We sell RC kits online to teenagers and adults, and we want a tracked chassis that runs straight out of the carton, sold bare with no body shell. People will drive it on hard floors, packed earth and damp short grass, never through water. Plan on 100,000 a year. It has to fit our carton: no more than 360 mm long, 290 wide and 120 high, and under 1.5 kg with its battery. The battery is our usual 9.6 V, 1 Ah NiCd pack of eight AA cells, 101 x 57 x 15 mm, though some suppliers' packs come out 103 long. Customers must be able to change it without tools.

It should reach 10 km/h, run ten minutes on a charge and turn on the spot on a hard floor. Keep 12 mm of air under the belly at all times. It will hit door strips, so at least one end must give by 8 mm before the body takes the blow. Couriers drop cartons and drivers hit kerbs, and bent or loose wheels are what comes back to us. Any wheel has to take a 200 N knock, the nose a 60 N push, and there must be a tow point at the tail that takes a 100 N pull by hand. People also hold these things against a wall at full throttle, so it mustn't cook itself. If the radio signal drops, it stops.

The maker is a toy moulder with bench assembly: hand tools and small presses. Nobody on that line can set gears or track tension by feel, so it has to come out right as it goes together.

# The design

**What the brief asks of the running gear**

I take 1.34 kg, so about 13 N on the ground. 10 km/h is 2.8 m/s. The hardest steady duty is turning on the spot, because the tracks must scrub sideways. The 200 N wheel knock sizes the axles and whatever carries them. Places below are x aft of the rear axle, y from the middle and z from the ground, in mm.

**Two belts, two motors, no road wheels**

One motor with a brake on each track would save a motor, but it can only pivot round a stopped track. Two motors, one per belt, turn the chassis on the spot.

Each belt runs on a rear sprocket and a front idler, 252 mm apart, with belt centres 214 mm apart. Road wheels between them would spread the load, but they add bearings and drag. At 13 N the two ends can carry it.

The wheels differ in size because of the gears. The gear housing reaches 22 mm below the rear axle. On an axle as low as the idler's, 26.5 mm, it would clear the ground by 4.5 mm. At 42.5 mm it clears by about 20.

**Belt tension that nobody sets**

A corded belt would need a tensioner. This one is plain natural rubber of 70 Shore A, 42 mm wide and 3.5 thick, moulded 709 mm long for a path of 719.7. The 1.5% stretch gives 147 mm² x 0.015 x about 5.5 MPa = 12 N. A moulding tolerance of 0.7% would spread that from 6 to 18 N, so belts are paired by length.

Cross teeth engage the 15-tooth sprocket, and a taller middle lug runs in a groove in both wheels to keep the belt on.

**Gearing between speed and turning**

In a turn on the spot each wheel's patch carries 3.3 N and slides. Balancing the moments puts 0.76 of the grip along the belt: 0.7 x 6.6 N x 0.76 x 0.0425 m = 0.149 N m per sprocket, before belt drag.

A 380-size brushed motor gives 0.011 N m at about 15,000 rpm. At 80% efficiency:

- 15 to 1 gives 0.13 N m, too little to turn within the motor's rating.
- 24 to 1 gives 9.9 km/h, just short.
- 20 to 1 gives 0.176 N m and 750 rpm. At 263 mm of belt per turn, that is 3.3 m/s.

One stage from a 10-tooth pinion would need 200 teeth, a 100 mm gear at module 0.5, which is larger than the sprocket. Two stages do it: 10 to 50 at module 0.5, then 13 to 52 at module 0.7. The pinion is hobbed brass, the double gear moulded acetal and the output gear moulded PA6. The moulded housing and covers fix all the centre distances, so there is no mesh to set.

**A rear end that swings as one piece**

Springing each sprocket alone would need a moving joint in each drive. Instead both motors, gear trains and sprockets sit in one ABS unit, hinged to the tub 52 mm ahead of the axle. It swings 10 degrees, which lifts the sprockets 9.0 mm.

The hinge lies within 0.3 mm of the line through both axles. The belts pull 4 x 12 = 48 N along that line. A hinge 10 mm off it would put 0.48 N m on the springs, whose preload is only 2 x 1.4 N x 65 mm = 0.18 N m.

Two coil springs run over plain plastic shocks. At full bump the sleeve of each shock meets the seat on its rod, so the blow bypasses the spring.

**Axles for couriers and kerbs**

Rear: the wheel load acts 12.75 mm outside the cross hole in the 6 mm half axle. 200 x 12.75 / 8.35 mm³ = 305 MPa, which hardened 23MnB4 carries. The axle runs in two sintered bushes, the outer one at the end of a long tube on the gear cover.

Front: one fixed 6 mm rod passes through a beam moulded in PA6-GF30. Taken as free outside the stub's inner end at y 60, the rod would see 200 x 47 / 20.7 = 455 MPa. Mild steel would bend, so it is quenched and tempered 42CrMo4. The rod bottoms in both push-on caps, which sets the idlers' end play without measuring.

**Tub, nose and battery**

At this volume every plastic piece is injection moulded, with 2 mm general walls. The tub is an open ABS tray, weak in twist, so zigzag ribs cross its floor and two 12 mm ribs tie the nose together. The bumper is PP, which can fold back and recover where ABS would crack.

The pack loads from below. Loading from above would mean lifting out the deck and the board. A 5 mm foam pad takes up the difference between 101 and 103 mm packs. The door hooks in at the rear, and a quarter-turn latch holds its front.

**Power and leads**

The pack feeds the board through an XT30 plug on the left front arm. Two jaws clip it down, 0.85 mm thick with 0.25 mm barbs. Each pack change strains them by 1.5 x 0.85 x 0.25 / 5.5² = 1.1%, which the arm's PA6-GF30 bears; jaws of 1.05 mm with 0.35 mm barbs would reach 1.8%, too much for glass-filled nylon. Two full bridges of 35 A transistors drive the motors. The tail switch is rated 3 A and the motors take 5.2, so it only gates a main transistor. Each motor has a 3 A resettable fuse and a cut-out on its can that opens at 75 °C, before the ABS softens. The main transistor, fuses and radio aren't in the model yet. The motor leads loop over the stern with slack for the swing.

**Assembly and service**

1. Build up the rear unit: motors into covers, then shafts, gears and covers onto the housing.
2. Screw the beam, bumper and board to the tub.
3. Pin on the rear unit and plug in the motors while the tub is open.
4. Fit the deck, the switch plug and its lid, then the shocks.
5. Fit the axle, wheels and belts, then the pack, door and latch.

A belt rolls off over the idler. A motor change is longer: unplug the switch through its hatch, lift the deck to reach the motor's plug, take off the belts, shocks and hinge pin to free the rear unit, then that side's sprocket and cover.

**Check against the brief**

- Size: met; about 325 x 256 x 107 mm with the belts stretched, of 360 x 290 x 120.
- Mass under 1.5 kg: met on an estimate of 1,340 g.
- Battery: no tools needed; the latch turns by hand at about 9 N. Both pack lengths go in, but a 103 mm pack squeezes the foam to about 1.2 mm; to be tested.
- 10 km/h: 11.9 at a full 9.6 V, but about 10 if the pack sags 1.1 V at 5.2 A, as its stall figures imply. Not shown until that sag and the drag are measured.
- Ten minutes: 1 Ah / 5.3 A = 11 minutes at rated current; to be tested.
- Turning on the spot: 0.149 of 0.176 N m at a grip of 0.7, before belt drag; to be tested. At a grip of 0.9 it needs 0.192, more than the motors' rated torque even without that drag. They can give it, at about 2.8 A each; whether warm 3 A fuses hold then must be worked out.
- 12 mm under the belly: met; about 20 at rest and 14 at full bump.
- 8 mm of give: met at the rear, 9.0. The front axle does not give.
- 200 N on a wheel: both axles hold an upward knock. Sideways at a sprocket's tread, 200 x 42.5 / 8.35 = 1,020 MPa at the cross hole would bend even a 10.9 bolt (940 MPa), so the half axle must be thicker there or lose that hole. The front arm reaches an estimated 45 MPa, where ABS would just begin to yield, so the front beam is PA6-GF30, which holds about 100 MPa even when damp. It warps more in the mould than ABS, so the hold of the XT30 plug's clip is to be tested, and so is the fit of the straight front rod, which has only 0.15 mm of play in the arms. The front arm, the tub's nose, the hinge and the gear covers' tubes are to be tested, and so is the grip of the front axle's push-on caps in a sideways knock.
- 60 N on the nose and 100 N on the tow loop: to be tested.
- Held against a wall, and loss of signal: the cut-outs are drawn; the fuses, and the decoder that lets the motors coast, must be added and all of it tested.
- No setting by feel: met, but belts must be sorted by length.

A full-speed crash asks more of the front arms than 200 N, and a dropped carton may. Both stay open: the buyer must name a drop height and say whether the arms need thicker walls for a crash. Lips keep grit out of the gears and drains let splashes go, but nothing is waterproof; a run on damp grass must show that the board stays dry.

design.py (build123d, millimetres) builds the pieces and their assembly, and ends with product, the parts list, where each made piece names the folder of its shop programs. Part 1 of 3:

FILE: design.py
"""Radio-controlled tracked chassis: a tub, a sprung rear unit with two motors and gear trains, and two rubber belts.

x points aft from the rear axle, z up from the floor; the vehicle's left side is -y.
"""

import functools
import math

from build123d import *


def tan(angle):
    return math.tan(math.radians(angle))


def polar(start, length, angle):
    return start[0] + length * math.cos(math.radians(angle)), start[1] + length * math.sin(math.radians(angle))


def bearing(start, end):
    return math.degrees(math.atan2(end[1] - start[1], end[0] - start[0]))


# Mouldings in general
WALL = 2
DRAFT = 1
FINE_DRAFT = 0.6  # ribs, fins and long cores
LEAD_IN, SEAT_GRIP = 0.4, 2.9
BOSS_D, PILOT_D, CLEAR_D, WELL_D = 6, 2.05, 2.9, 5.8  # for 2.6 tapping screws
PILOT_DEPTH, DEEP_PILOT = 7, 9
SCREW_D, SHORT_SCREW, MIDDLE_SCREW, LONG_SCREW = 2.6, 8, 10, 12
CRUSH_RIBS, CRUSH_RIB_D, CRUSH, SEAT_PLAY = 6, 1, 0.15, 0.1  # ribs in a bush's seat, which the bush flattens
PIVOT_HOLE = 4.2  # runs on a 4 mm pin or shoulder
SIDES = (-1, 1)  # left, right

# Running gear
WHEELBASE = 252
TRACK_Y = 107
AXLE = (0, 42.5)
FRONT_AXLE = (-WHEELBASE, 26.5)

# Belt
BELT_W, BELT_T = 42, 3.5
BELT_TEETH = 41  # their pitch is 17.6 when it is fitted, as is the sprocket's
BELT_NEUTRAL = 1.3  # the cordless band with its grooves and teeth bends about this line, outside the inner face
BELT_STRETCH = 1.7  # the wheels' radii exceed the moulded belt's by this, and stretch it 1.5%: 12 N at 70 Shore A
TOOTH_BASE, TOOTH_TIP, TOOTH_H, TOOTH_W = 6, 4, 2.5, 32
LUG_H, LUG_W, LUG_TIP_W, LUG_TIP = 7, 10, 7, 2.5
TREAD_DEPTH, TREAD_GROOVE, TREAD_DRAFT, TREAD_STEP, TREAD_MIDDLE = 1.5, 2.6, 24, 2.5, 20
BELT_SLOPE = bearing(FRONT_AXLE, AXLE)

# Wheels; z runs outward from the middle of the belt
WHEEL_HALF_W, GROOVE_HALF_W, LAND_W, RIM_T = 20, 5.75, 3, 4.4
DOG_H, DOG_PLAY = 2, 0.15  # key the two halves together
SPROCKET_DOGS, IDLER_DOGS = 3, 2  # the sprocket's are whole pitches apart, so that its two rings line up in every position
SPROCKET_R, SPROCKET_TEETH = AXLE[1] - BELT_T + BELT_STRETCH, 15
POCKET_DEPTH, POCKET_MOUTH, POCKET_FLOOR = 2.8, 8.4, 6.2
TOOTH_CORE = (1.5, 5)
SPROCKET_DRUM_D, SPROCKET_FACE = 57, 14
FACE_HOLES, FACE_HOLE_D, FACE_HOLE_R = 5, 8, 18
NUT_WELL_D, NUT_SEAT = 14, 9
SPROCKET_HUB_D, SPROCKET_BORE = 10, 6.1
SPROCKET_RIBS, RIB_T = 5, 1.4
HEX_AF, HEX_L, HEX_PLAY, HEX_SOCKET_D = 12, 6, 0.2, 17.5  # the usual 12 mm wheel hexagon
IDLER_R = FRONT_AXLE[1] - BELT_T + BELT_STRETCH
IDLER_DRUM_D, IDLER_FACE = 28, 12
IDLER_HUB_D, IDLER_BORE = 13.6, 8.2
BUSH = (6, 10, 6)  # in the idlers and on the half axles
IDLER_RIBS, IDLER_RIB_R = 6, 15.8

# Tub: x, half width at the floor, half width at the height of the shock towers
FLOOR_Z, TOP_Z = 20, 106.5
TUB_PLAN = [(-268, 14, 20), (-236, 20, 27), (-208, 27, 34), (-180, 36, 42), (-150, 41, 48), (-120, 43.5, 53), (-90, 45, 55), (-30, 46, 54.5)]
CHINE_R = 3
NOSE_X, NOSE_FLOOR_Z, STEP_X, STEP_RUN = -260, 33, -204, 3
STERN_X, STERN_RAKE = -66, 19
RIM_X, RIM_Z, RIM_SLOPE = -63, 90, 8.4  # a point of the rim, and its rise toward the stern
NOSE_RIM = [(-268, 45), (-232, 50)]
BROW_X = -208
TOWER_ROOT_X, TOWER_TIP = -46, (-8, 106)
TOWER_UNDERSIDE = [(-9.5, 93), (-49, 74), (-62, 86)]
TOWER_Y, TOWER_T = 50.2, 3.4
HINGE, HINGE_TRAVEL = (-52, 39), 10  # on the line of the axles, so that the belts don't load the springs
FIN_Y, FIN_T, FIN_X, FIN_FOOT_Z = 36, 3.8, -46, 33
BAY_X, BAY_HALF_W, BAY_Z = (-179.5, -70.5), 29.5, 37.5  # for eight AA cells
BAY_RIB_Y, BAY_RIB, BAY_RIB_LEAD_IN, BAY_LEAD_IN = 23, 4.5, 1.5, 0.8  # the ribs leave 104 for two of the longest cells, IEC 61951
TONGUE_Y, TONGUE_W, TONGUE_REACH = 12, 10, 2.6
LEAD_CHANNEL_X, LEAD_CHANNEL_W, LEAD_CHANNEL_Z = -132, 7.5, 26  # under the floor
BEAM_SCREWS = [(-218, side * 13) for side in SIDES]
BUMPER_SCREWS = [(-240, side * 10) for side in SIDES]
NOSE_RIB_H, NOSE_RIB_T = 12, 2  # ribs from wall to wall through those bosses
TIP_BRACE_H = 9  # ahead of them, where the deck is lowest
NOSE_BRACE_Y = 16  # the outer braces leave the first rib here, clear of the wall
BEAM_PEGS, BEAM_PEG_D, BEAM_PEG_H = [(-252.5, 0), (-217, 0)], 6, 1.9  # set the beam square and take its shear
DRAINS, DRAIN_D = [(x, side * y) for x, y in ((-151, 35.5), (-122, 37), (-89, 38)) for side in SIDES], 3.5
POST_D, POST_CORE_D, POST_HEAD = 7, 3.8, 9


def rim_z(x):
    return RIM_Z + (x - RIM_X) * tan(RIM_SLOPE)


def stern_x(z):
    return STERN_X + (z - FLOOR_Z) * tan(STERN_RAKE)


RIM = [*NOSE_RIM, (BROW_X, rim_z(BROW_X)), (TOWER_ROOT_X, rim_z(TOWER_ROOT_X)), TOWER_TIP]

# Deck
DECK_GAP, DECK_DROP, WELL_DROP = 0.3, 1, 16
DECK_WELL_X, DECK_STEP_RUN = (-151, -72), 3
SHELF_X, SHELF_DROP = -175, 7  # beside the block; it falls aft into the well
SCUPPER_L, SCUPPER_Y = 7, 38.5  # empty the well's low end, outboard of the board
DECK_SCREWS = [(x, side * y) for x, y in ((-187, 24), (-63, 36)) for side in SIDES]
DECK_SEAT_DROP, DECK_SEAT_D = 3.4, 6.4
BRACE_T = 1.9  # at the floor
BRACES = [  # zigzag ribs, each with its mirror image, stiffen the open tub against twisting: top, corners
    (NOSE_FLOOR_Z + TIP_BRACE_H, [(NOSE_X + 1, 15), BUMPER_SCREWS[0]]),
    (NOSE_FLOOR_Z + NOSE_RIB_H, [BUMPER_SCREWS[0], (BEAM_SCREWS[0][0], 0)]),
    (NOSE_FLOOR_Z + NOSE_RIB_H, [(BUMPER_SCREWS[0][0], -NOSE_BRACE_Y), BEAM_SCREWS[0]]),
    (54, [BEAM_SCREWS[0], DECK_SCREWS[1], (BAY_X[0], 39)]),
    (BAY_Z + WALL, [(BAY_X[0], BAY_HALF_W), (-166, 39.5), (-152, BAY_HALF_W), (-138, 43), (-122, BAY_HALF_W), (-106, 46), (-89, BAY_HALF_W), (-72, 47)]),
]
BLOCK_X, BLOCK_HALF_W, BLOCK_RISE, BLOCK_R = (-173, -119), 25, 4.5, 3.5
LABEL_X, LABEL, LABEL_DEPTH = -146, (12, 30), 0.4
BLOCK_WINDOW = (30, 7)  # width, and depth under the lid
HATCH_X, HATCH, HATCH_R = -142, (36, 35), 1.8  # under the block's lid, over the switch's socket
LID_TAB_W, LID_TAB_T, LID_TAB_L, LID_BARB, LID_NOSE = 8, 1.3, 9, 0.5, 3
STERN_NOTCH_X, STERN_NOTCH_HALF_W = -56, 22
SUPPLY_SLOT_W, SUPPLY_COLLAR = 3.4, (1.2, 1.5)  # the collar's wall and height

# Battery, door and latch
PACK = (101, 57, 15)
PACK_X = BAY_X[1] - BAY_RIB - PACK[0] / 2
FOAM, FOAM_Z = (8, 40, 5), 33  # on the bay's front wall; the pack squeezes it by a third, and it holds the pack against the ribs
DOOR_GAP, DOOR_PLAY, DOOR_WING_Y = 0.4, 0.2, -40
DOOR_RIBS, DOOR_RIB_PITCH = 5, 14
LATCH_X, LATCH_Z, LATCH_TURN = -192.3, 26, 90  # it lies sunk in the floor, under a roof at this height
LATCH_D, LATCH_T, LATCH_FLAT, LATCH_GRIP_H, LATCH_PLAY = 20, 3.4, 5, 2.2, 0.2
LEAF_ROOT_X, LEAF_Y, LEAF_SLOT, LEAF_T = 5, 4.8, 1, 1.7  # the detent's spring
PIP_R, PIP_ANGLE, PIP_D, PIP_H = 8.6, 135, 2.4, 0.85  # it clicks into a dimple, shut and open; about 9 N at the grip turns it out
DOOR_TAB_X, DOOR_TAB_Y, DOOR_TAB_T, DOOR_TAB_HEEL = LATCH_X + LATCH_FLAT + 0.9, (-4.5, 9.5), 2.4, 12
DOOR_TAB_Z = LATCH_Z - LATCH_PLAY  # it lies on the latch

# Front beam and bumper
BEAM_FRONT_X, BEAM_Z = -258, 22
BEAM_TRAILING_EDGE, BEAM_CORNER_R = [(-241, 72), (-222, 62), (-210, 36)], 16
BEAD_W, BEAD_H, BEAD_X, BEAD_Y = 2.5, 1, -244, 33  # along each arm's trailing edge
STUB_D, STUB_Y = 12.5, 93
STUB_ROOT_Y = 60
STUB_GUSSET, STUB_GUSSET_T = [(-247, 91), (-247, 68), (-235, 68)], 3
SPINE_W, SPINE_H, SPINE_Y = 4, 1.5, (23, 69)
BEAM_RIB_Y, BEAM_WEB_X = (20, 37, 53), (-246.6, -233.5, -225.5)  # the first web boxes the axle in, and the ribs bear on it
BEAM_REAR_T = 3.5  # the trailing wall takes most of a knock on an idler
PLUG_X, PLUG_Y = -234, -49
PLUG, PLUG_PITCH, PLUG_GRIP = (10.2, 10.5, 5.2), 5, 0.04  # one half of an XT30 pair
LEAD_SLEEVE_ENDS, LEAD_SLEEVE_D = ((-201, -8, 76), (-194, 10, 77.5)), 5
SUPPLY_LEAD_D, MOTOR_LEAD_D, SWITCH_LEAD_D = 3, 2, 2
LEAD_BEND = 3.2  # least radius, in diameters
TIE_W, TIE_T, TIE_HEAD = 2.5, 1, (3.6, 5, 4.7)  # 2.5 mm cable tie
SUPPLY_TIE_Z, MOTOR_TIE_Y = 4.5, 55  # above the board, and from the middle
CUT_OUT, CUT_OUT_Y = (7.4, 3.6, 16), 50  # bimetal switch in each motor's blue lead
CUT_OUT_ANGLE, RED_LEAD_ANGLE = 161, 133  # where they lie on the can, clear of the cover's screws
CLIP_T, CLIP_W, CLIP_BARB, CLIP_NOSE, CLIP_GAP = 0.85, 6, 0.25, 1.6, 0.2  # the plug strains the jaws by 1.1%, which glass-filled nylon bears
PLUG_STOP = (5, 1.6, 1)  # at each end of the mated pair, under the leads
BUMPER_CENTRE_X, BUMPER_HALF_W, BUMPER_BEND_R = -209, 33, 10
BUMPER_SECTION = [(60, BEAM_Z), (65, 33), (70, 48)]  # inner face: radius, height
BUMPER_LEDGE = (65.8, 39.5)  # a step inside the lip: radius, height
BUMPER_TAIL, BUMPER_SHOULDER_X, BUMPER_END_RAKE = (-227, 22), -256, 10
BUMPER_SEAT_Z = NOSE_FLOOR_Z - 2 * WALL
BUMPER_RIB_Y, BUMPER_RIB_Z = (8, 23), 33  # they bear on the beam and pass a knock on to it
ROD_STOCK, ROD_D, ROD_BORE, END_CHAMFER = 6, 5.95, 6.1, 0.5
CAP_D, CAP_H, CAP_T, CAP_TEETH, CAP_BITE = 15, 7, 0.3, 6, 0.1
IDLER_WASHER, WHEEL_WASHER = (6.4, 12, 1.6), (5.3, 10, 1)  # ISO 7089 M6 and M5
IDLER_PLAY = 0.2  # at each washer, and again at the stub
CAP_Y = TRACK_Y + IDLER_FACE + IDLER_PLAY + IDLER_WASHER[2]
ROD_HALF_L = CAP_Y + CAP_H - CAP_T  # the rod bottoms in both caps, which keeps that play

# Gear trains, 20 to 1; places are x and z from the rear axle
FAST_MODULE, PINION_TEETH, WHEEL_TEETH, FAST_SHIFT = 0.5, 10, 50, 0.35
SLOW_MODULE, LAY_TEETH, OUTPUT_TEETH, SLOW_SHIFT = 0.7, 13, 52, 0.3
PRESSURE_ANGLE, BACKLASH = 20, 0.06  # backlash on each gear
LAY_ANGLE, MOTOR_ANGLE = 124, 205
LAY = polar((0, 0), SLOW_MODULE * (LAY_TEETH + OUTPUT_TEETH) / 2, LAY_ANGLE)
MOTOR = polar(LAY, FAST_MODULE * (PINION_TEETH + WHEEL_TEETH) / 2, MOTOR_ANGLE)
PINION_Y, PINION_W, PINION_BORE, GEAR_LEAD_IN = 23, 7.5, 2.28, 0.3  # pressed on flush with the shaft's end
DOUBLE_Y, LAY_W, WHEEL_W, DOUBLE_BORE, DOUBLE_HUB_D, WHEEL_RIM_D = 16.9, 7.6, 5, 3.2, 7, 19.6
OUTPUT_Y, OUTPUT_W, OUTPUT_HUB, OUTPUT_HUB_D, OUTPUT_RIM_D, OUTPUT_BORE_AF = 17.5, 6, (16.2, 27.3), 11, 29.6, 6.5
GATE_RECESS_W, GATE_RECESS_H = 2.4, 0.8  # in the output gear's hub, so that the gate's vestige stays off the collar
LAYSHAFT_D, LAYSHAFT_L, LAYSHAFT_Y, LAYSHAFT_PLAY = 3, 24, 9.2, 0.6
END_PLAY, GEAR_PLAY, SHIM_T = 0.1, 0.2, 0.5
AXLE_D, AXLE_Y, AXLE_SHOULDER_Y, AXLE_CONE = 5.96, (7, 124.5), 112, 1.6
COLLAR_D = 9  # the gear is pressed up to it, and between their shims the two keep the axle in
GEAR_SEAT_AF, GEAR_SEAT_Y, GEAR_SEAT_CONE = 6.6, 24, 1  # a hexagon, which drives the nylon gear even when damp has swollen its bore
GEAR_SEAT_D = GEAR_SEAT_AF / math.cos(math.radians(30))  # across its corners
AXLE_THREAD, AXLE_PITCH, AXLE_BLANK, AXLE_THREAD_Y = 5, 0.8, 4.48, 114.5
CROSS_PIN_D, CROSS_PIN_L, CROSS_HOLE = 2, 10, 2.1
HEX_Y = TRACK_Y - GROOVE_HALF_W - WALL - HEX_L
CROSS_PIN_Y = HEX_Y + CROSS_PIN_D / 2

# Rear housing: the centres of its rounded corners, from the rear axle
HOUSING_R, SEAM_Y, COVER_Y, LIP_H, LIP_T = 5, 14, 35, 1.5, 0.9
HOUSING_TOP, HOUSING_BOTTOM, HOUSING_FRONT, HOUSING_REAR, HOUSING_WAIST, HOUSING_CHINE = 30, -17, -35, 17, 7, 7
COLLAR_Y = SEAM_Y + SHIM_T + GEAR_PLAY
KNUCKLE = (HINGE[0] - AXLE[0], HINGE[1] - AXLE[1])
HEEL = (stern_x(AXLE[1] + HOUSING_BOTTOM) + HOUSING_R / math.cos(math.radians(STERN_RAKE)), HOUSING_BOTTOM)  # meets the stern
SHOCK_FOOT, TAIL_SLOPE = (HOUSING_REAR, 13.5), 55
TAIL_TOP = (HOUSING_REAR - (HOUSING_TOP - SHOCK_FOOT[1]) / tan(TAIL_SLOPE), HOUSING_TOP)
HOUSING_CORNERS = [(HOUSING_FRONT, HOUSING_TOP), (HOUSING_FRONT, HOUSING_WAIST), KNUCKLE, HEEL, (HOUSING_CHINE, HOUSING_BOTTOM), (HOUSING_REAR, -HOUSING_CHINE), SHOCK_FOOT, TAIL_TOP]
COVER_SCREWS = [(HOUSING_FRONT, HOUSING_TOP), HEEL, (-18, HOUSING_BOTTOM), TAIL_TOP]
CORNER_BOSS_D, BUSH_BOSS_D, KNUCKLE_Y = 7.4, 14, (27, 35.8)
TUBE_D, TUBE_Y = 15.2, 92
TUBE_BORE = 8.6
TOP_RIB_X, TOP_RIB_W, TOP_RIB_H = (-14, 1), 2.4, 1.4
GUSSET_ANGLES, GUSSET_R, GUSSET_Y = (0, 80, 223, 270), 19.5, 72
COVER_RIB_R, COVER_RIB_T, COVER_RIB_Y = (6.3, 30), 1.8, 24.5  # inside, from the gussets to the walls
SWITCH_ANGLE = 90 - TAIL_SLOPE
SWITCH = polar(polar(SHOCK_FOOT, 9.2, 180 - TAIL_SLOPE), HOUSING_R + 0.05, SWITCH_ANGLE)
SWITCH_HOLE, SWITCH_BEZEL, SWITCH_LIP, SWITCH_DEPTH, SWITCH_PANEL = 15, 18, 1.8, 12, 2.4  # 15 mm snap-in rocker, for walls of 0.8 to 2.5
SWITCH_BALL, SWITCH_TIP, SWITCH_TAB, SWITCH_TAB_PITCH = 12.2, 10, (4.8, 0.8, 7), 7
WIRE_NOTCH_X, WIRE_NOTCH_W, WIRE_NOTCH_Y = -27, 2.7, 10.6  # the cover shuts it round the lead
TOW_LOOP_X, TOW_LOOP_Z, TOW_LOOP_HALF_W, TOW_BAR = 31, (-6, -1.6), 11.5, 3.6
TOW_EYE_W, TOW_EYE_DEPTH = 2.8, 7.8  # the eye is slanted
HINGE_PIN_D, HINGE_HEAD, HINGE_PIN_L = 4, (7, 1.5), 83
E_CLIP = (3.2, 7, 0.6)  # DIN 6799
HINGE_PIN_Y, HINGE_GRIP = FIN_Y + FIN_T, 2 * (FIN_Y + FIN_T)

# Motor, 380 frame
MOTOR_D, MOTOR_L, MOTOR_CAP, MOTOR_TAB, MOTOR_TAB_R = 27.7, 37.8, 5.5, (0.4, 2.8, 5), 9
MOTOR_SHAFT_D, MOTOR_SHAFT_L, MOTOR_BOSS_D, MOTOR_BOSS_H = 2.3, 12, 10, 2
MOTOR_SCREW_D, MOTOR_SCREW_R, MOTOR_SCREW_L, MOTOR_VENT = 2.5, 8, 5, (9.7, 4, 8)
LOCK_WASHER = (2.7, 6, 0.5)  # DIN 137 M2.5; with it the screws enter the motor by 2.5
MOTOR_TURN = MOTOR_ANGLE - 90  # its screws and terminals lie across the line to the layshaft

# Shocks; z runs along the shock from each eye
SHOCK_Y, SHOCK_TOP = 46.5, (-14, 97)
SHOCK_BOTTOM = (AXLE[0] + SHOCK_FOOT[0], AXLE[1] + SHOCK_FOOT[1])
SHOCK_L = math.dist(SHOCK_TOP, SHOCK_BOTTOM)
SHOCK_SHUT = polar(HINGE, math.dist(HINGE, SHOCK_BOTTOM), bearing(HINGE, SHOCK_BOTTOM) + HINGE_TRAVEL)  # its lower eye at full bump
SHOCK_SHUT_L, SHOCK_SWING = math.dist(SHOCK_TOP, SHOCK_SHUT), bearing(SHOCK_TOP, SHOCK_SHUT) - bearing(SHOCK_TOP, SHOCK_BOTTOM)
SEAT_Z, SEAT_D, SEAT_T, SPIGOT_D, SPIGOT_H = 8, 15, 1.8, 10.4, 1.4
SLEEVE_D, SLEEVE_BORE, SLEEVE_EYE, VENT_D = 7.5, 4.3, (7, 7), 1.5  # inside the spring
SHOCK_ROD_D, ROD_EYE, NECK = 4, (8, 3.2), (6.6, 3)
SPRING_D, SPRING_WIRE, SPRING_COILS, SPRING_FREE = 13, 1.1, 7, 36.5  # 1.3 N/mm; their preload just carries the vehicle at rest
SPRING_L = SHOCK_L - 2 * SEAT_Z
SHOULDER_D, SHOULDER_L, SHOULDER_HEAD, SHOULDER_THREAD_L = 4, 3.6, (7, 2), 6.5

# Control board; places are from its middle
BOARD, BOARD_X, BOARD_Z, BOARD_HOLE, BOARD_CORNER_R = (96, 64, 1.6), -123, 46.5, 2.8, 2
BRIDGES = [(18, side * 16) for side in SIDES]
DPAK, DPAK_LEG, DPAK_PITCH = (6.1, 6.5, 2.3), (2.9, 0.8, 0.5), 4.56  # TO-252
HALF_BRIDGE_Y, TRANSISTOR_X = 3.65, 4.8  # from a bridge
BOARD_SCREWS = [(-43, -28), (-22, 28), (20, -28), (20, 28)]
MOTOR_SOCKETS = [(33, y) for _, y in BRIDGES]  # their pins
VH_PITCH, VH_HOLE, VH_SETBACK, VH_SOCKET = 3.96, 1.7, 2, (8.5, 7.9, 13)
SWITCH_SOCKET, XH_PITCH, XH_SOCKET = (-15, 0), 2.5, (5.8, 7.4, 7)
SUPPLY_PADS, SUPPLY_HOLE = [(-42.8, 28.5), (-35, 28.5)], 2.15  # plus, minus


def peg(d, root, tip, draft=DRAFT, mode=Mode.ADD):
    """A round boss or core along z, d across at its root and drafted toward its tip."""
    ends = (d / 2, d / 2 - abs(tip - root) * tan(draft))
    with Locations((0, 0, (root + tip) / 2)):
        if draft:
            Cone(*(ends if tip > root else ends[::-1]), abs(tip - root), mode=mode)
        else:
            Cylinder(d / 2, abs(tip - root), mode=mode)


def bore(d, mouth, floor, lead_in=LEAD_IN):
    """A straight hole along z with a lead-in at its mouth."""
    peg(d, mouth, floor, 0, Mode.SUBTRACT)
    peg(d + 2 * lead_in, mouth, mouth + math.copysign(lead_in, floor - mouth), 45, Mode.SUBTRACT)


def seat(d, mouth, floor):
    """A hole that is straight where it grips, next to its floor, and drafted from there to its mouth."""
    grip = floor + math.copysign(SEAT_GRIP, mouth - floor)
    peg(d, grip, mouth, -DRAFT, Mode.SUBTRACT)
    bore(d, mouth, floor)


def bush_seat(d, mouth, floor):
    """The seat of a bush d across: a clear hole with crush ribs, each pointed toward the mouth."""
    way = math.copysign(1, mouth - floor)
    seat(d + SEAT_PLAY, mouth, floor)
    with PolarLocations((d - CRUSH + CRUSH_RIB_D) / 2, CRUSH_RIBS):
        peg(CRUSH_RIB_D, floor, mouth - way * 1.2, 0)
        peg(CRUSH_RIB_D, mouth - way * 1.2, mouth - way * LEAD_IN, 25)


def drafted(outline, root, tip, draft):
    """A plan drawn out from the height root to the height tip, narrowing by the draft."""
    with BuildPart() as prism:
        extrude(outline, abs(tip - root), taper=draft)
        if tip < root:
            mirror(about=Plane.XY, mode=Mode.REPLACE)
    return Pos(0, 0, root) * prism.part


def pad(xs, ys, root, tip, radius=0, draft=DRAFT):
    """A block between two x and two y at its root, drafted toward its tip along z."""
    with BuildSketch() as outline:
        with Locations((sum(xs) / 2, sum(ys) / 2)):
            Rectangle(abs(xs[1] - xs[0]), abs(ys[1] - ys[0]))
        if radius:
            fillet(outline.vertices(), radius)
    return drafted(outline.sketch, root, tip, draft)


def span(middle, width):
    return middle - width / 2, middle + width / 2


def across(points, radius=0, inset=0, width=200):
    """A side view, x and z, drawn out across the vehicle."""
    with BuildPart() as prism:
        with BuildSketch(Plane.XZ) as view:
            Polygon(*points, align=None)
            if radius:
                fillet(view.vertices(), radius)
            if inset:
                offset(amount=-inset, kind=Kind.INTERSECTION)
        extrude(amount=width / 2, both=True)
    return prism.part


def fin(outline, y, thickness, top):
    """A plate along the vehicle, its inner face at y; it thins downward from the height top."""
    lean = (top - FLOOR_Z) * tan(FINE_DRAFT)
    with BuildPart() as plate:
        with BuildSketch(Plane.YZ):
            Polygon((y + lean, FLOOR_Z), (y + thickness - lean, FLOOR_Z), (y + thickness, top), (y, top), align=None)
        extrude(amount=WHEELBASE, both=True)
        add(outline, mode=Mode.INTERSECT)
        mirror(about=Plane.XZ)
    return plate.part


@functools.cache
def hull(inset=0):
    """The tub's closed form up to the height of the towers; with an inset, the room in it."""
    top = TOP_Z + 2 * CHINE_R + WALL
    nose_top = NOSE_X - (top - NOSE_FLOOR_Z) * tan(3)
    with BuildPart() as form:
        for column, z in ((1, FLOOR_Z - WALL), (2, TOP_Z)):
            with BuildSketch(Plane.XY.offset(z)):
                with BuildLine():
                    left, right = [Edge.make_spline([(row[0], side * (row[column] - inset)) for row in TUB_PLAN], parameters=[row[0] for row in TUB_PLAN]) for side in SIDES]
                    add([left, right])
                    Line(right @ 0, left @ 0)
                    Line(right @ 1, left @ 1)
                make_face()
        loft(ruled=True)
        keel = [(nose_top, top), (NOSE_X, NOSE_FLOOR_Z), (STEP_X - STEP_RUN, NOSE_FLOOR_Z), (STEP_X, FLOOR_Z), (STERN_X, FLOOR_Z), (stern_x(top), top)]
        add(across(keel, CHINE_R + 0.5, inset), mode=Mode.INTERSECT)
        flanks = form.faces().filter_by(GeomType.BSPLINE)
        fillet([edge for edge in flanks.edges() if edge.center().Z < TOP_Z - 0.1], CHINE_R - inset)
    return form.part


def above_rim():
    return across([*RIM, (TOWER_TIP[0], 2 * TOP_Z), (RIM[0][0], 2 * TOP_Z)])


def bay(wall=0):
    """The battery bay and the channel for its leads; with a wall, their outside."""
    with BuildPart() as room:
        add(pad((BAY_X[0] - wall, BAY_X[1] + wall), span(0, 2 * (BAY_HALF_W + wall)), FLOOR_Z, BAY_Z + wall, 2 + wall))
        add(pad(span(LEAD_CHANNEL_X, LEAD_CHANNEL_W + 2 * wall), (-TOWER_Y, 0), FLOOR_Z, LEAD_CHANNEL_Z + wall, draft=3))
    return room.part


def latch_recess(wall=0):
    """The recess that the latch turns in, and the deeper pocket that stops the door's tab; with a wall, their outside."""
    r, stop, top = LATCH_D / 2 + DOOR_GAP + wall, LATCH_FLAT + 0.15 + wall, DOOR_TAB_Z + DOOR_TAB_T + DOOR_PLAY + wall
    with BuildSketch() as plan:
        with Locations((LATCH_X, 0)):
            Circle(r)
            with Locations((0, -stop)):
                Rectangle(BAY_X[0] + 1 - LATCH_X, r + stop, align=Align.MIN)
            with Locations((stop, -stop)):
                RectangleRounded(r, r, 1, align=(Align.MIN, Align.MAX), mode=Mode.SUBTRACT)  # the latch's flat meets this corner, shut and open
    with BuildPart() as recess:
        add(drafted(plan.sketch, FLOOR_Z, top, DRAFT))
        add(pad((LATCH_X - 2 * r, DOOR_TAB_X - 0.6 - wall), span(0, 4 * r), top, LATCH_Z + wall), mode=Mode.SUBTRACT)
    return recess.part


def bay_rib(y):
    """A rib on the bay's rear wall. Its foot stops the door, and its chamfer leads the pack in."""
    with BuildPart() as rib:
        add(pad((BAY_X[1] - BAY_RIB, BAY_X[1] + 1), span(y, 1.6), BAY_Z, FLOOR_Z + WALL + DOOR_PLAY, draft=FINE_DRAFT))
        chamfer(rib.edges().group_by(Axis.Z)[0].sort_by(Axis.X)[0], BAY_RIB_LEAD_IN)
    return rib.part


def tongue_windows():
    """Openings in the bay's rear wall, over the floor that the door's tongues lie on."""
    with BuildPart() as windows:
        for side in SIDES:
            add(pad((BAY_X[1] - 3, BAY_X[1] + WALL + 0.5), span(side * TONGUE_Y, TONGUE_W + 2), BAY_Z + WALL + 1, FLOOR_Z + WALL))
    return windows.part


def deck_seat_z(x):
    return rim_z(x) - DECK_SEAT_DROP


def post_core(x, y, grow=0):
    """The hollow in a deck post, open from below."""
    with BuildPart() as core:
        with Locations((x, y)):
            peg(POST_CORE_D + grow, deck_seat_z(x) - WALL - POST_HEAD + grow / 2, FLOOR_Z, -FINE_DRAFT)
    return core.part


@functools.cache
def make_tub():
    with BuildPart() as room:
        add(hull(WALL))
        add([bay(WALL), latch_recess(WALL)], mode=Mode.SUBTRACT)
        for x, y in DECK_SCREWS:
            with Locations((x, y)):
                peg(POST_D, deck_seat_z(x) - WALL, FLOOR_Z, -FINE_DRAFT, Mode.SUBTRACT)
        with Locations(*[(BOARD_X + x, y) for x, y in BOARD_SCREWS]):
            peg(BOSS_D, BAY_Z + WALL, BOARD_Z, mode=Mode.SUBTRACT)
        with Locations(*BEAM_SCREWS, *BUMPER_SCREWS):
            peg(BOSS_D, NOSE_FLOOR_Z, NOSE_FLOOR_Z + DEEP_PILOT + WALL, mode=Mode.SUBTRACT)
        for x, _ in (BEAM_SCREWS[0], BUMPER_SCREWS[0]):
            add(pad(span(x, NOSE_RIB_T), span(0, 2 * TOWER_Y), NOSE_FLOOR_Z, NOSE_FLOOR_Z + NOSE_RIB_H, draft=FINE_DRAFT), mode=Mode.SUBTRACT)
        for top, corners in BRACES:
            for start, end in zip(corners, corners[1:]):
                brace = Pos(start) * Rot(Z=bearing(start, end)) * pad((0, math.dist(start, end)), span(0, BRACE_T), FLOOR_Z, top, draft=FINE_DRAFT)
                add([brace, brace.mirror(Plane.XZ)], mode=Mode.SUBTRACT)
        with Locations((LATCH_X, 0)):
            peg(BOSS_D, LATCH_Z, LATCH_Z + PILOT_DEPTH + WALL, mode=Mode.SUBTRACT)
    with BuildPart() as tower:
        with BuildSketch(Plane.XZ) as outline:
            Polygon((TOWER_UNDERSIDE[-1][0], TOWER_TIP[1]), *TOWER_UNDERSIDE[::-1], TOWER_TIP, align=None)
            fillet(outline.vertices().sort_by(Axis.X)[-2:], 4)
        extrude(amount=TRACK_Y, both=True)
    fin_top = FLOOR_Z + (FIN_X - STERN_X) / tan(STERN_RAKE) + 4
    hinge_fin = [(stern_x(FLOOR_Z + 8) - 1, FLOOR_Z + 8), (FIN_X - 0.6, FIN_FOOT_Z), (FIN_X, fin_top), (stern_x(fin_top) - 3, fin_top)]
    with BuildPart() as tub:
        add(hull())
        add(fin(tower.part, TOWER_Y, TOWER_T, TOP_Z))
        add(fin(across(hinge_fin, 0.8), FIN_Y, FIN_T, fin_top))
        add(room.part, mode=Mode.SUBTRACT)
        add(above_rim(), mode=Mode.SUBTRACT)
        add([bay(), latch_recess()], mode=Mode.SUBTRACT)
        mouth = span(sum(BAY_X) / 2, BAY_X[1] - BAY_X[0] + 2 * BAY_LEAD_IN), span(0, 2 * (BAY_HALF_W + BAY_LEAD_IN))
        add(pad(*mouth, FLOOR_Z, FLOOR_Z + 1.5 * BAY_LEAD_IN, 2 + BAY_LEAD_IN, 45), mode=Mode.SUBTRACT)
        add([bay_rib(side * BAY_RIB_Y) for side in SIDES])
        add(tongue_windows(), mode=Mode.SUBTRACT)
        for x, y in DECK_SCREWS:
            add(post_core(x, y), mode=Mode.SUBTRACT)
            with Locations((x, y)):
                bore(PILOT_D, deck_seat_z(x) - WALL, deck_seat_z(x) - WALL - PILOT_DEPTH)
        with Locations(*[(BOARD_X + x, y) for x, y in BOARD_SCREWS]):
            bore(PILOT_D, BOARD_Z, BOARD_Z - PILOT_DEPTH)
        with Locations(*BEAM_SCREWS, *BUMPER_SCREWS):
            seat(PILOT_D, NOSE_FLOOR_Z, NOSE_FLOOR_Z + DEEP_PILOT)
        with Locations(*BEAM_PEGS):
            peg(BEAM_PEG_D, NOSE_FLOOR_Z, NOSE_FLOOR_Z - BEAM_PEG_H)
            peg(BEAM_PEG_D - 2 * RIB_T, NOSE_FLOOR_Z - BEAM_PEG_H, NOSE_FLOOR_Z, mode=Mode.SUBTRACT)
        with Locations((LATCH_X, 0)):
            bore(PILOT_D, LATCH_Z, LATCH_Z + PILOT_DEPTH, 0.2)
            with PolarLocations(PIP_R, 2, PIP_ANGLE, 2 * LATCH_TURN):
                peg(PIP_D - LATCH_PLAY, LATCH_Z, LATCH_Z + PIP_H - LATCH_PLAY / 2, 45, Mode.SUBTRACT)
        with Locations(*DRAINS):
            peg(DRAIN_D, FLOOR_Z, FLOOR_Z + WALL, 0, Mode.SUBTRACT)
        add(tub_cross_holes(), mode=Mode.SUBTRACT)
    return tub.part


def tub_cross_holes(reach=TRACK_Y):
    """The holes for the hinge pin and the shocks' upper pivots."""
    with BuildPart() as holes:
        with Locations(Plane.XZ):
            for place, y in ((HINGE, FIN_Y - 1), (SHOCK_TOP, TOWER_Y - 1)):
                with Locations(place):
                    for side in SIDES:
                        peg(PIVOT_HOLE, side * y, side * reach, 0)
    return holes.part


def roof_z(x):
    """The top of the deck's block, on which its lid lies."""
    return rim_z(x) + BLOCK_RISE - WALL


def under_roof(drop=0):
    """All that lies lower than the block's top by drop."""
    return across([(BROW_X, 0), (0, 0), *[(x, roof_z(x) - drop / math.cos(math.radians(RIM_SLOPE))) for x in (0, BROW_X)]])


def under_deck(inset=0):
    """All that lies under the deck's top face: nose apron, front platform, shelf, well, rear bridge and the block."""
    front, rear = DECK_WELL_X
    drops = (SHELF_X, DECK_DROP), (front - DECK_STEP_RUN, SHELF_DROP), (front, WELL_DROP), (rear - DECK_STEP_RUN, WELL_DROP), (rear, DECK_DROP), (0, DECK_DROP)
    line = [(x, z - DECK_DROP) for x, z in RIM[:3]] + [(x, rim_z(x) - drop) for x, drop in drops]
    foot = rim_z(SHELF_X) - WELL_DROP - 2 * WALL
    with BuildPart() as below:
        add(pad((BLOCK_X[0] - 1 + inset, BLOCK_X[1] - inset), span(0, 2 * (BLOCK_HALF_W - inset)), foot, TOP_Z, BLOCK_R - inset, 2) & under_roof(inset))
        add(across([(line[0][0], 0), (0, 0), *line[::-1]], 2.6, inset))
    return below.part


def hatch():
    """The opening in the block's top, and the window that runs from it through the rear wall for the switch's leads."""
    width, depth = BLOCK_WINDOW
    top = roof_z(BLOCK_X[1])
    with BuildPart() as opening:
        add(pad(span(HATCH_X, HATCH[0]), span(0, HATCH[1]), top, roof_z(HATCH_X) - LID_TAB_L - WALL, HATCH_R))
        add(pad((HATCH_X, BLOCK_X[1] + 1), span(0, width), top, top - depth))
    return opening.part


@functools.cache
def make_deck():
    collar_t, collar_h = SUPPLY_COLLAR
    slots = [(BOARD_X + x, y - SUPPLY_SLOT_W / 2) for x, y in SUPPLY_PADS]
    with BuildPart() as catches:  # the lid's barbs hook under them
        add(pad(span(HATCH_X, LID_TAB_W + 2 * WALL), span(0, HATCH[1] + 2 * WALL), roof_z(BLOCK_X[1]), BOARD_Z))
        add(under_roof(WALL / 2), mode=Mode.INTERSECT)
        add(under_roof(LID_TAB_L), mode=Mode.SUBTRACT)
    with BuildPart() as deck:
        add(under_deck())
        for x, y in slots:  # collars keep water out of the supply leads' slots
            shelf_z = rim_z(x) - DECK_DROP - (SHELF_DROP - DECK_DROP) * (x - SHELF_X) / (DECK_WELL_X[0] - DECK_STEP_RUN - SHELF_X)
            add(pad(span(x, SUPPLY_SLOT_W + 2 * collar_t), (BLOCK_HALF_W - WALL, TOWER_Y), shelf_z - WALL / 2, shelf_z + collar_h))
        add(under_deck(WALL), mode=Mode.SUBTRACT)
        add(hull(WALL + DECK_GAP), mode=Mode.INTERSECT)
        for x, y in DECK_SCREWS:
            with Locations((x, y)):
                peg(DECK_SEAT_D + 3, rim_z(x) - DECK_DROP - WALL / 2, deck_seat_z(x) - WALL)
                peg(DECK_SEAT_D, rim_z(x), deck_seat_z(x), mode=Mode.SUBTRACT)
                peg(CLEAR_D, deck_seat_z(x), deck_seat_z(x) - WALL, 0, Mode.SUBTRACT)
        add(catches.part)
        add(hatch(), mode=Mode.SUBTRACT)
        add(pad((STERN_NOTCH_X, 0), span(0, 2 * STERN_NOTCH_HALF_W), TOP_Z, RIM_Z - WELL_DROP, 3), mode=Mode.SUBTRACT)  # motor leads
        for x, y in slots:  # the tie below cannot pass
            add(pad(span(x, SUPPLY_SLOT_W), (y, TOWER_Y), rim_z(x) - SHELF_DROP - WALL, TOP_Z, 1.2, -DRAFT), mode=Mode.SUBTRACT)
        for side in SIDES:
            low_end = DECK_WELL_X[0] + WALL / 2
            add(pad((low_end, low_end + SCUPPER_L), (side * SCUPPER_Y, side * TOWER_Y), BOARD_Z + 8, RIM_Z, 1.2, -DRAFT), mode=Mode.SUBTRACT)
    return deck.part


@functools.cache
def make_block_lid():
    """z = 0 is its underside, over the middle of the hatch."""
    ends = [(x - HATCH_X) / math.cos(math.radians(RIM_SLOPE)) for x in (BLOCK_X[0], BLOCK_X[1] - 1)]
    face, lean = HATCH[1] / 2 - 0.3, LID_TAB_L * tan(FINE_DRAFT)
    crest, ledge, tip = face + LID_BARB + 0.1, -LID_TAB_L - END_PLAY, -LID_TAB_L - LID_NOSE
    with BuildPart() as tabs:
        with BuildSketch(Plane.YZ):
            barb = [(face - lean, ledge), (crest, ledge), (crest, ledge - LEAD_IN), (face - LID_TAB_T / 2, tip)]
            Polygon((face - LID_TAB_T, 0), (face, 0), *barb, (face - LID_TAB_T + 1.5 * lean, tip), align=None)
            mirror(about=Plane.YZ)
        extrude(amount=LID_TAB_W, both=True)
        add(pad(span(0, LID_TAB_W), span(0, 2 * HATCH[1]), 0, tip), mode=Mode.INTERSECT)
    with BuildPart() as lid:
        add(pad(ends, span(0, 2 * BLOCK_HALF_W - 1.6), 0, WALL, BLOCK_R - 0.8, 2))
        fillet(lid.faces().sort_by(Axis.Z)[-1].edges(), 1.5)
        add(pad(span(LABEL_X - HATCH_X, LABEL[0]), span(0, LABEL[1]), WALL, WALL - LABEL_DEPTH, 1, 20), mode=Mode.SUBTRACT)  # recess for a label
        with GridLocations(HATCH[0] - 2 * HATCH_R, HATCH[1] - 2 * HATCH_R, 2, 2):
            peg(2 * (HATCH_R - DECK_GAP), 0, -WALL, 10)  # they stand in the hatch's corners
        add(tabs.part)
    return lid.part


@functools.cache
def make_battery_door():
    """z = 0 is its outer face; x and y are the tub's."""
    front, rear = BAY_X[0] + DOOR_GAP, BAY_X[1] - DOOR_GAP
    riser, tab_z = (BAY_X[0] - 0.1 - DOOR_TAB_T, BAY_X[0] - 0.1), DOOR_TAB_Z - FLOOR_Z
    with BuildPart() as tab:  # it steps up over the latch
        add(pad((DOOR_TAB_X, front + 1), DOOR_TAB_Y, 0, tab_z + DOOR_TAB_T))
        add(pad((LATCH_X, riser[0]), span(0, 2 * LATCH_D), 0, tab_z), mode=Mode.SUBTRACT)
        add(pad((riser[1], PACK_X), span(0, 2 * LATCH_D), tab_z + DOOR_TAB_T, WALL), mode=Mode.SUBTRACT)
        add(pad((riser[0], riser[0] + DOOR_TAB_HEEL), DOOR_TAB_Y, 0, -1, draft=5))
    with BuildPart() as door:
        add(pad((front, rear), span(0, 2 * (BAY_HALF_W - DOOR_GAP)), 0, WALL, 2))
        add(tab.part)
        for side in SIDES:
            add(pad((rear - WALL, rear - 0.1), span(side * TONGUE_Y, TONGUE_W), WALL, 2 * WALL))
            add(pad((rear - 1, BAY_X[1] + TONGUE_REACH), span(side * TONGUE_Y, TONGUE_W - 0.4), WALL + DOOR_PLAY, 2 * WALL))
        add(pad(span(LEAD_CHANNEL_X, LEAD_CHANNEL_W - 2 * DOOR_GAP), (DOOR_WING_Y, 0), 0, WALL, 1))  # keeps the pack's leads in their channel
        for k in range(DOOR_RIBS):
            add(pad(span(PACK_X + (k - DOOR_RIBS // 2) * DOOR_RIB_PITCH, 1.2), span(0, 44), 0, -1, draft=5))
        add(pad((front - 1, front + 3), (12, 24), -1, WALL + 1, 0.8), mode=Mode.SUBTRACT)  # fingernail notch
    return door.part


@functools.cache
def make_latch():
    """z = 0 is the face that the door's tab lies on. A quarter turn brings the flat to the tab and lets it pass."""
    with BuildPart() as latch:
        with BuildSketch():
            Circle(LATCH_D / 2)
            with Locations((0, -LATCH_FLAT)):
                Rectangle(LATCH_D, LATCH_D, align=(Align.CENTER, Align.MAX), mode=Mode.SUBTRACT)
        extrude(amount=-LATCH_T, taper=DRAFT)
        for edge_y, top in ((LEAF_Y, 0), (LATCH_D, -LEAF_T)):  # a slot frees the leaf, and a step thins it
            add(pad((-LATCH_D, LEAF_ROOT_X), (LEAF_Y - LEAF_SLOT, edge_y), -LATCH_T, top, 0.4), mode=Mode.SUBTRACT)
        with Locations(polar((0, 0), PIP_R, PIP_ANGLE)):
            peg(PIP_D, 0, PIP_H, 45)
        with PolarLocations(0, 2):
            add(pad((SHOULDER_HEAD[0] / 2 + 0.5, LATCH_D / 2 - 0.4), span(0, WALL), -LATCH_T, -LATCH_T - LATCH_GRIP_H, 0.6))
        bore(PIVOT_HOLE, -LATCH_T, 0, 0.2)
    return latch.part


def beam_wall(inset, root, tip, draft):
    """The wishbone's plan, inset at the height root, drafted toward the height tip."""
    half = [(BEAM_FRONT_X, BEAM_TRAILING_EDGE[0][1]), *BEAM_TRAILING_EDGE]
    with BuildSketch() as plan:
        Polygon(*half[::-1], *[(x, -y) for x, y in half], align=None)
        fillet(plan.vertices().filter_by(lambda v: v.X > BEAM_FRONT_X), BEAM_CORNER_R)
        if inset:
            offset(amount=-inset, kind=Kind.INTERSECTION)
    return drafted(plan.sketch, root, tip, draft)


def clip_windows():
    """The windows under the barbs of the plug's clip. Each ends in the ramp that lets the plug out again."""
    top = NOSE_FLOOR_Z + PLUG[2] + CLIP_BARB + END_PLAY
    with BuildPart() as windows:
        for side in SIDES:
            xs = (PLUG_X + side * (PLUG[0] / 2 + CLIP_GAP), PLUG_X + side * (PLUG[0] / 2 - WALL))
            add(pad(xs, span(PLUG_Y + PLUG[1] / 2, CLIP_W + 1), NOSE_FLOOR_Z - WALL - 1, top, draft=FINE_DRAFT))
        crest = windows.edges().group_by(Axis.Z)[-1].filter_by(Axis.Y).sort_by(Axis.X)
        chamfer([crest[0], crest[-1]], CLIP_BARB + CLIP_GAP)
    return windows.part


@functools.cache
def make_front_beam():
    ceiling, tip_y = NOSE_FLOOR_Z - WALL, BEAM_TRAILING_EDGE[0][1]
    with BuildPart() as room:
        add(beam_wall(WALL, BEAM_Z, ceiling, DRAFT))
        add(Pos(WALL - BEAM_REAR_T, 0) * beam_wall(WALL, BEAM_Z, ceiling, DRAFT), mode=Mode.INTERSECT)
        for y in BEAM_RIB_Y:
            for side in SIDES:
                for xs, foot in (((BEAM_FRONT_X, BEAM_WEB_X[0]), FRONT_AXLE[1] + ROD_D / 2), ((BEAM_WEB_X[0], BROW_X), BEAM_Z)):
                    add(pad(xs, span(side * y, RIB_T), ceiling + 0.5, foot, draft=FINE_DRAFT), mode=Mode.SUBTRACT)
        for x in BEAM_WEB_X:
            add(pad(span(x, WALL), span(0, 2 * tip_y), ceiling + 0.5, BEAM_Z, draft=FINE_DRAFT), mode=Mode.SUBTRACT)
    with BuildPart() as stub:  # it runs on inside the arm, between the front wall and the web
        with Locations(lateral(FRONT_AXLE, 1, 0)):
            peg(STUB_D, STUB_ROOT_Y - 1, STUB_Y, 0)
        add(pad((BEAM_FRONT_X + 1, BEAM_WEB_X[0]), (STUB_ROOT_Y - 1, tip_y - 1), ceiling + 0.5, FRONT_AXLE[1]))
        add(pad(span(FRONT_AXLE[0], 2 * STUB_D), (0, STUB_ROOT_Y), FRONT_AXLE[1] - STUB_D, NOSE_FLOOR_Z), mode=Mode.SUBTRACT)
    with BuildSketch() as gusset:
        Polygon(*STUB_GUSSET, align=None)
    with BuildPart() as bead:
        add(beam_wall(0.3, NOSE_FLOOR_Z, NOSE_FLOOR_Z + BEAD_H, 20))
        add(beam_wall(BEAD_W, NOSE_FLOOR_Z + BEAD_H, NOSE_FLOOR_Z, 20), mode=Mode.SUBTRACT)
        add(pad((BEAD_X, 0), (BEAD_Y, TRACK_Y), NOSE_FLOOR_Z, NOSE_FLOOR_Z + BEAD_H, draft=20), mode=Mode.INTERSECT)
    with BuildPart() as beam:
        for z in (BEAM_Z, NOSE_FLOOR_Z):
            add(beam_wall(0, FRONT_AXLE[1], z, DRAFT))
        for way in SIDES:
            plate = drafted(gusset.sketch, FRONT_AXLE[1], FRONT_AXLE[1] + way * STUB_GUSSET_T / 2, DRAFT)
            add([plate, plate.mirror(Plane.XZ)])
        add(room.part, mode=Mode.SUBTRACT)
        for feature in (stub.part, bead.part):
            add([feature, feature.mirror(Plane.XZ)])
        for side in SIDES:
            add(pad(span(FRONT_AXLE[0], SPINE_W), [side * y for y in SPINE_Y], NOSE_FLOOR_Z, NOSE_FLOOR_Z + SPINE_H, 1.5, 20))
            jaw_x, jaw_ys, barb_z = PLUG_X + side * PLUG[0] / 2, span(PLUG_Y + PLUG[1] / 2, CLIP_W), NOSE_FLOOR_Z + PLUG[2]
            add(pad((jaw_x - side * (CLIP_BARB + 0.1), jaw_x + side * (CLIP_T + CLIP_GAP)), jaw_ys, NOSE_FLOOR_Z, barb_z + CLIP_NOSE))
            chamfer(beam.edges().group_by(Axis.Z)[-1].filter_by(Axis.Y).sort_by_distance((PLUG_X, PLUG_Y, barb_z))[0], 0.8)
            stop_y = PLUG_Y + side * (PLUG[1] + 2 * CLIP_GAP + PLUG_STOP[1] / 2)
            add(pad(span(PLUG_X - 1, PLUG_STOP[0]), span(stop_y, PLUG_STOP[1]), NOSE_FLOOR_Z, NOSE_FLOOR_Z + PLUG_STOP[2]))
        add(clip_windows(), mode=Mode.SUBTRACT)
        with Locations(*BEAM_SCREWS, *BUMPER_SCREWS):
            peg(CLEAR_D, BUMPER_SEAT_Z, NOSE_FLOOR_Z, 0, Mode.SUBTRACT)
        with Locations(*BEAM_PEGS):
            bore(BEAM_PEG_D + SEAT_PLAY, NOSE_FLOOR_Z, ceiling)
        with Locations(*[lateral(FRONT_AXLE, side, 0) for side in SIDES]):
            peg(ROD_BORE, STUB_ROOT_Y - 1, STUB_Y, -FINE_DRAFT / 2, Mode.SUBTRACT)
            bore(ROD_BORE + 0.2, STUB_Y, STUB_Y - 1)
    return beam.part


def bumper_dish(grow=0):
    """The room inside the bumper's curved lip; grown by a wall, its outside."""
    (foot_r, foot_z), *_, (lip_r, lip_z) = BUMPER_SECTION
    with BuildPart() as dish:
        with BuildSketch(Plane.XZ) as section:
            Polygon((0, foot_z - grow), (foot_r + grow * 0.7, foot_z - grow), *[(r + grow * 1.1, z) for r, z in BUMPER_SECTION[1:]], (0, lip_z), align=None)
            fillet(section.vertices().filter_by(lambda v: v.X > 0 and v.Y < lip_z), BUMPER_BEND_R / 4 + grow)
        revolve(axis=Axis.Z)
    return dish.part


@functools.cache
def make_bumper():
    """Built about the upright axis of its curve."""
    tail_x, tail_y = BUMPER_TAIL[0] - BUMPER_CENTRE_X, BUMPER_TAIL[1]
    lip_r, lip_z = BUMPER_SECTION[-1]
    half = [(tail_x, tail_y), (BUMPER_SHOULDER_X - BUMPER_CENTRE_X, BUMPER_HALF_W), (-lip_r - 16, BUMPER_HALF_W)]
    with BuildSketch() as plan:
        Polygon(*half, *[(x, -y) for x, y in half[::-1]], align=None)
        fillet(plan.vertices(), 8)
    with BuildPart() as ledge:
        peg(2 * lip_r, BUMPER_LEDGE[1], BEAM_Z, 0)
        peg(2 * BUMPER_LEDGE[0], BUMPER_LEDGE[1], BEAM_Z, 3, Mode.SUBTRACT)
    with BuildPart() as room:
        add(bumper_dish())
        add(ledge.part, mode=Mode.SUBTRACT)
        for y in BUMPER_RIB_Y:
            for side in SIDES:
                add(pad((-lip_r, BEAM_FRONT_X - BUMPER_CENTRE_X), span(side * y, RIB_T + 0.2), BEAM_Z, BUMPER_RIB_Z, draft=FINE_DRAFT), mode=Mode.SUBTRACT)
    with BuildPart() as bumper:
        add(drafted(plan.sketch, lip_z + 1, BEAM_Z - 2 * WALL, BUMPER_END_RAKE))
        add(bumper_dish(WALL), mode=Mode.INTERSECT)
        add(room.part, mode=Mode.SUBTRACT)
        with Locations(*[(x - BUMPER_CENTRE_X, y) for x, y in BUMPER_SCREWS]):
            peg(WELL_D + 2 * WALL - 0.6, BEAM_Z, BUMPER_SEAT_Z + WALL)
            peg(WELL_D, BEAM_Z - WALL, BUMPER_SEAT_Z, mode=Mode.SUBTRACT)
            peg(CLEAR_D, BUMPER_SEAT_Z, BUMPER_SEAT_Z + WALL, 0, Mode.SUBTRACT)
    return bumper.part


@functools.cache
def make_front_axle():
    with BuildPart() as axle:
        Cylinder(ROD_D / 2, 2 * ROD_HALF_L)
        chamfer(axle.edges().filter_by(GeomType.CIRCLE), END_CHAMFER)
    return axle.part

def belt_loop(inset):
    """The belt's outline, x and z, inset from its outer face."""
    rear_r, front_r, top = AXLE[1] - inset, FRONT_AXLE[1] - inset, 90 + 2 * BELT_SLOPE
    with BuildLine() as loop:
        ThreePointArc(polar(AXLE, rear_r, -90), polar(AXLE, rear_r, BELT_SLOPE), polar(AXLE, rear_r, top))
        Line(polar(AXLE, rear_r, top), polar(FRONT_AXLE, front_r, top))
        ThreePointArc(polar(FRONT_AXLE, front_r, top), polar(FRONT_AXLE, front_r, 180 + BELT_SLOPE), polar(FRONT_AXLE, front_r, -90))
        Line(polar(FRONT_AXLE, front_r, -90), polar(AXLE, rear_r, -90))
    return loop.wire()


def belt_stations(phase=0):
    """Places at each pitch on the belt's inner face: x along the belt, y inward, z across."""
    line = belt_loop(BELT_T - BELT_NEUTRAL)
    start = math.radians(90 + BELT_SLOPE) * (AXLE[1] - BELT_T + BELT_NEUTRAL) / line.length
    stations = []
    for k in range(BELT_TEETH):
        share = (start + (k + phase) / BELT_TEETH) % 1
        stations.append(Plane(line @ share, x_dir=line % share).location * Pos(0, BELT_NEUTRAL))
    return stations


@functools.cache
def make_belt():
    """As moulded, before the wheels stretch it. It lies in the plane of x and y; z runs across it."""
    with BuildPart() as tooth:
        with BuildSketch():
            Polygon((-TOOTH_BASE / 2, -0.6), (TOOTH_BASE / 2, -0.6), (TOOTH_TIP / 2, TOOTH_H), (-TOOTH_TIP / 2, TOOTH_H), align=None)
        extrude(amount=TOOTH_W / 2, both=True)
        with BuildSketch(Plane.XZ.offset(-TOOTH_H)):
            Rectangle(TOOTH_TIP, LUG_W)
        with BuildSketch(Plane.XZ.offset(-LUG_H)):
            Rectangle(LUG_TIP, LUG_TIP_W)
        loft()
    edge = [(TREAD_STEP / 2, -BELT_W), (TREAD_STEP / 2, -TREAD_MIDDLE / 2 - TREAD_STEP), (-TREAD_STEP / 2, -TREAD_MIDDLE / 2)]
    edge += [(x, -z) for x, z in edge[::-1]]
    with BuildPart() as groove:
        for rise in (0, BELT_T):
            half_w = TREAD_GROOVE / 2 + rise * tan(TREAD_DRAFT)
            with BuildSketch(Plane.XZ.offset(BELT_T - TREAD_DEPTH + rise)):
                Polygon(*[(x + half_w, z) for x, z in edge], *[(x - half_w, z) for x, z in edge[::-1]], align=None)
        loft(ruled=True)
    teeth, grooves = belt_stations(), belt_stations(0.5)
    outside, inside = Face(belt_loop(0)), Face(belt_loop(BELT_T))
    with BuildPart() as belt:
        with BuildSketch():
            add(outside)
            add(inside, mode=Mode.SUBTRACT)
        extrude(amount=BELT_W / 2, both=True)
        with Locations(*teeth):
            add(tooth.part)
        with Locations(*grooves):
            add(groove.part, mode=Mode.SUBTRACT)
    return belt.part


def dogs(drum_d, count, turn):
    """Dogs and as many gaps on the end of a wheel half's drum, at z = 0; the first dog lies at the angle turn."""

    def sector(middle, half_angle, outer, inner):
        with BuildSketch() as outline:
            Polygon((0, 0), *[polar((0, 0), drum_d, middle + way * half_angle) for way in SIDES], align=None)
            Circle(outer, mode=Mode.INTERSECT)
            Circle(inner, mode=Mode.SUBTRACT)
        return outline.sketch

    r, dog_angle = drum_d / 2, 180 / count
    for angle in (turn + 2 * k * dog_angle for k in range(count)):
        add(drafted(sector(angle, dog_angle / 2 - math.degrees(DOG_PLAY / r), r - DOG_PLAY, r - WALL + 0.05), 0, DOG_PLAY - DOG_H, 2))
        add(drafted(sector(angle + dog_angle, dog_angle / 2, r + 1, r - WALL - 1), 0, DOG_H, 2), mode=Mode.SUBTRACT)


@functools.cache
def sprocket_ring():
    """The toothed ring, groove wall and half drum that both halves of a sprocket have."""
    floor_r, land_z = SPROCKET_R - POCKET_DEPTH, WHEEL_HALF_W - LAND_W
    with BuildPart() as gaps:
        with BuildSketch(Plane.XY.offset(GROOVE_HALF_W)):
            flare = (POCKET_MOUTH - POCKET_FLOOR) / 2
            Polygon((floor_r, -POCKET_FLOOR / 2), (SPROCKET_R + POCKET_DEPTH, -POCKET_MOUTH / 2 - flare), (SPROCKET_R + POCKET_DEPTH, POCKET_MOUTH / 2 + flare), (floor_r, POCKET_FLOOR / 2), align=None)
        extrude(amount=land_z - GROOVE_HALF_W, taper=FINE_DRAFT)
        with Locations(Rot(0, 0, 180 / SPROCKET_TEETH)):
            add(pad(span(SPROCKET_R - RIM_T / 2 - 0.1, TOOTH_CORE[0]), span(0, TOOTH_CORE[1]), GROOVE_HALF_W, land_z - 1, draft=FINE_DRAFT))
    with BuildPart() as ring:
        peg(2 * SPROCKET_R, WHEEL_HALF_W, GROOVE_HALF_W, FINE_DRAFT)
        bore_d = 2 * (SPROCKET_R - RIM_T)
        peg(bore_d, WHEEL_HALF_W, GROOVE_HALF_W + WALL, mode=Mode.SUBTRACT)
        peg(bore_d + 2, WHEEL_HALF_W, WHEEL_HALF_W - 1.2, 45, Mode.SUBTRACT)
        peg(SPROCKET_DRUM_D, GROOVE_HALF_W, 0)
        with PolarLocations(0, SPROCKET_TEETH):
            add(gaps.part, mode=Mode.SUBTRACT)
    return ring.part


@functools.cache
def make_sprocket_outer():
    with BuildPart() as half:
        add(sprocket_ring())
        peg(SPROCKET_DRUM_D, GROOVE_HALF_W + WALL, SPROCKET_FACE)
        peg(SPROCKET_DRUM_D - 2 * WALL, 0, SPROCKET_FACE - WALL, mode=Mode.SUBTRACT)
        peg(NUT_WELL_D + 2 * WALL, SPROCKET_FACE - WALL, NUT_SEAT - WALL)
        peg(SPROCKET_HUB_D, NUT_SEAT - WALL, 0)
        peg(NUT_WELL_D, SPROCKET_FACE, NUT_SEAT, mode=Mode.SUBTRACT)
        bore(SPROCKET_BORE, 0, NUT_SEAT)
        with PolarLocations(FACE_HOLE_R, FACE_HOLES, 28):
            peg(FACE_HOLE_D, SPROCKET_FACE, SPROCKET_FACE - WALL, mode=Mode.SUBTRACT)
        dogs(SPROCKET_DRUM_D, SPROCKET_DOGS, 0)
    return half.part


@functools.cache
def make_sprocket_inner():
    web_z = GROOVE_HALF_W + WALL
    with BuildPart() as half:
        add(sprocket_ring())
        peg(SPROCKET_DRUM_D - 2 * WALL, 0, GROOVE_HALF_W, mode=Mode.SUBTRACT)
        peg(SPROCKET_HUB_D, GROOVE_HALF_W, 0)
        peg(HEX_SOCKET_D, web_z, web_z + HEX_L - 0.5)
        with PolarLocations(0, SPROCKET_RIBS, 40):
            add(pad((HEX_SOCKET_D / 2 - 1, SPROCKET_R - RIM_T + 0.5), span(0, RIB_T), web_z, web_z + HEX_L - 1, draft=FINE_DRAFT))
        with BuildSketch(Plane.XY.offset(web_z + HEX_L)):
            RegularPolygon((HEX_AF + HEX_PLAY) / 2, 6, major_radius=False)
        extrude(amount=-HEX_L, taper=FINE_DRAFT, mode=Mode.SUBTRACT)
        peg(HEX_AF + 2, web_z + HEX_L - 0.5, web_z + HEX_L - 1.5, 45, Mode.SUBTRACT)
        bore(SPROCKET_BORE, web_z, 0)
        dogs(SPROCKET_DRUM_D, SPROCKET_DOGS, 180 / SPROCKET_DOGS)
    return half.part


@functools.cache
def make_idler_half():
    land_z, bore_d = WHEEL_HALF_W - LAND_W, 2 * (IDLER_R - RIM_T)
    with BuildPart() as half:
        peg(2 * IDLER_R, WHEEL_HALF_W, land_z, FINE_DRAFT)
        peg(2 * (IDLER_R - TOOTH_H), land_z, GROOVE_HALF_W, FINE_DRAFT)  # the belt's cross teeth ride here
        peg(bore_d, WHEEL_HALF_W, GROOVE_HALF_W + WALL, mode=Mode.SUBTRACT)
        peg(bore_d + 2, WHEEL_HALF_W, WHEEL_HALF_W - 1.2, 45, Mode.SUBTRACT)
        peg(IDLER_DRUM_D, GROOVE_HALF_W, 0)
        peg(IDLER_DRUM_D, GROOVE_HALF_W + WALL, IDLER_FACE)
        with PolarLocations(0, IDLER_RIBS):
            add(pad((IDLER_DRUM_D / 2 - 1, IDLER_RIB_R), span(0, RIB_T), GROOVE_HALF_W, DOG_H + 0.2, draft=FINE_DRAFT))
        peg(IDLER_DRUM_D - 2 * WALL, 0, IDLER_FACE - WALL, mode=Mode.SUBTRACT)
        peg(IDLER_HUB_D, IDLER_FACE - WALL, 0)
        bush_seat(BUSH[1], IDLER_FACE, IDLER_FACE - BUSH[2])
        peg(IDLER_BORE, IDLER_FACE - BUSH[2], 0, -DRAFT, Mode.SUBTRACT)
        dogs(IDLER_DRUM_D, IDLER_DOGS, 0)
    return half.part
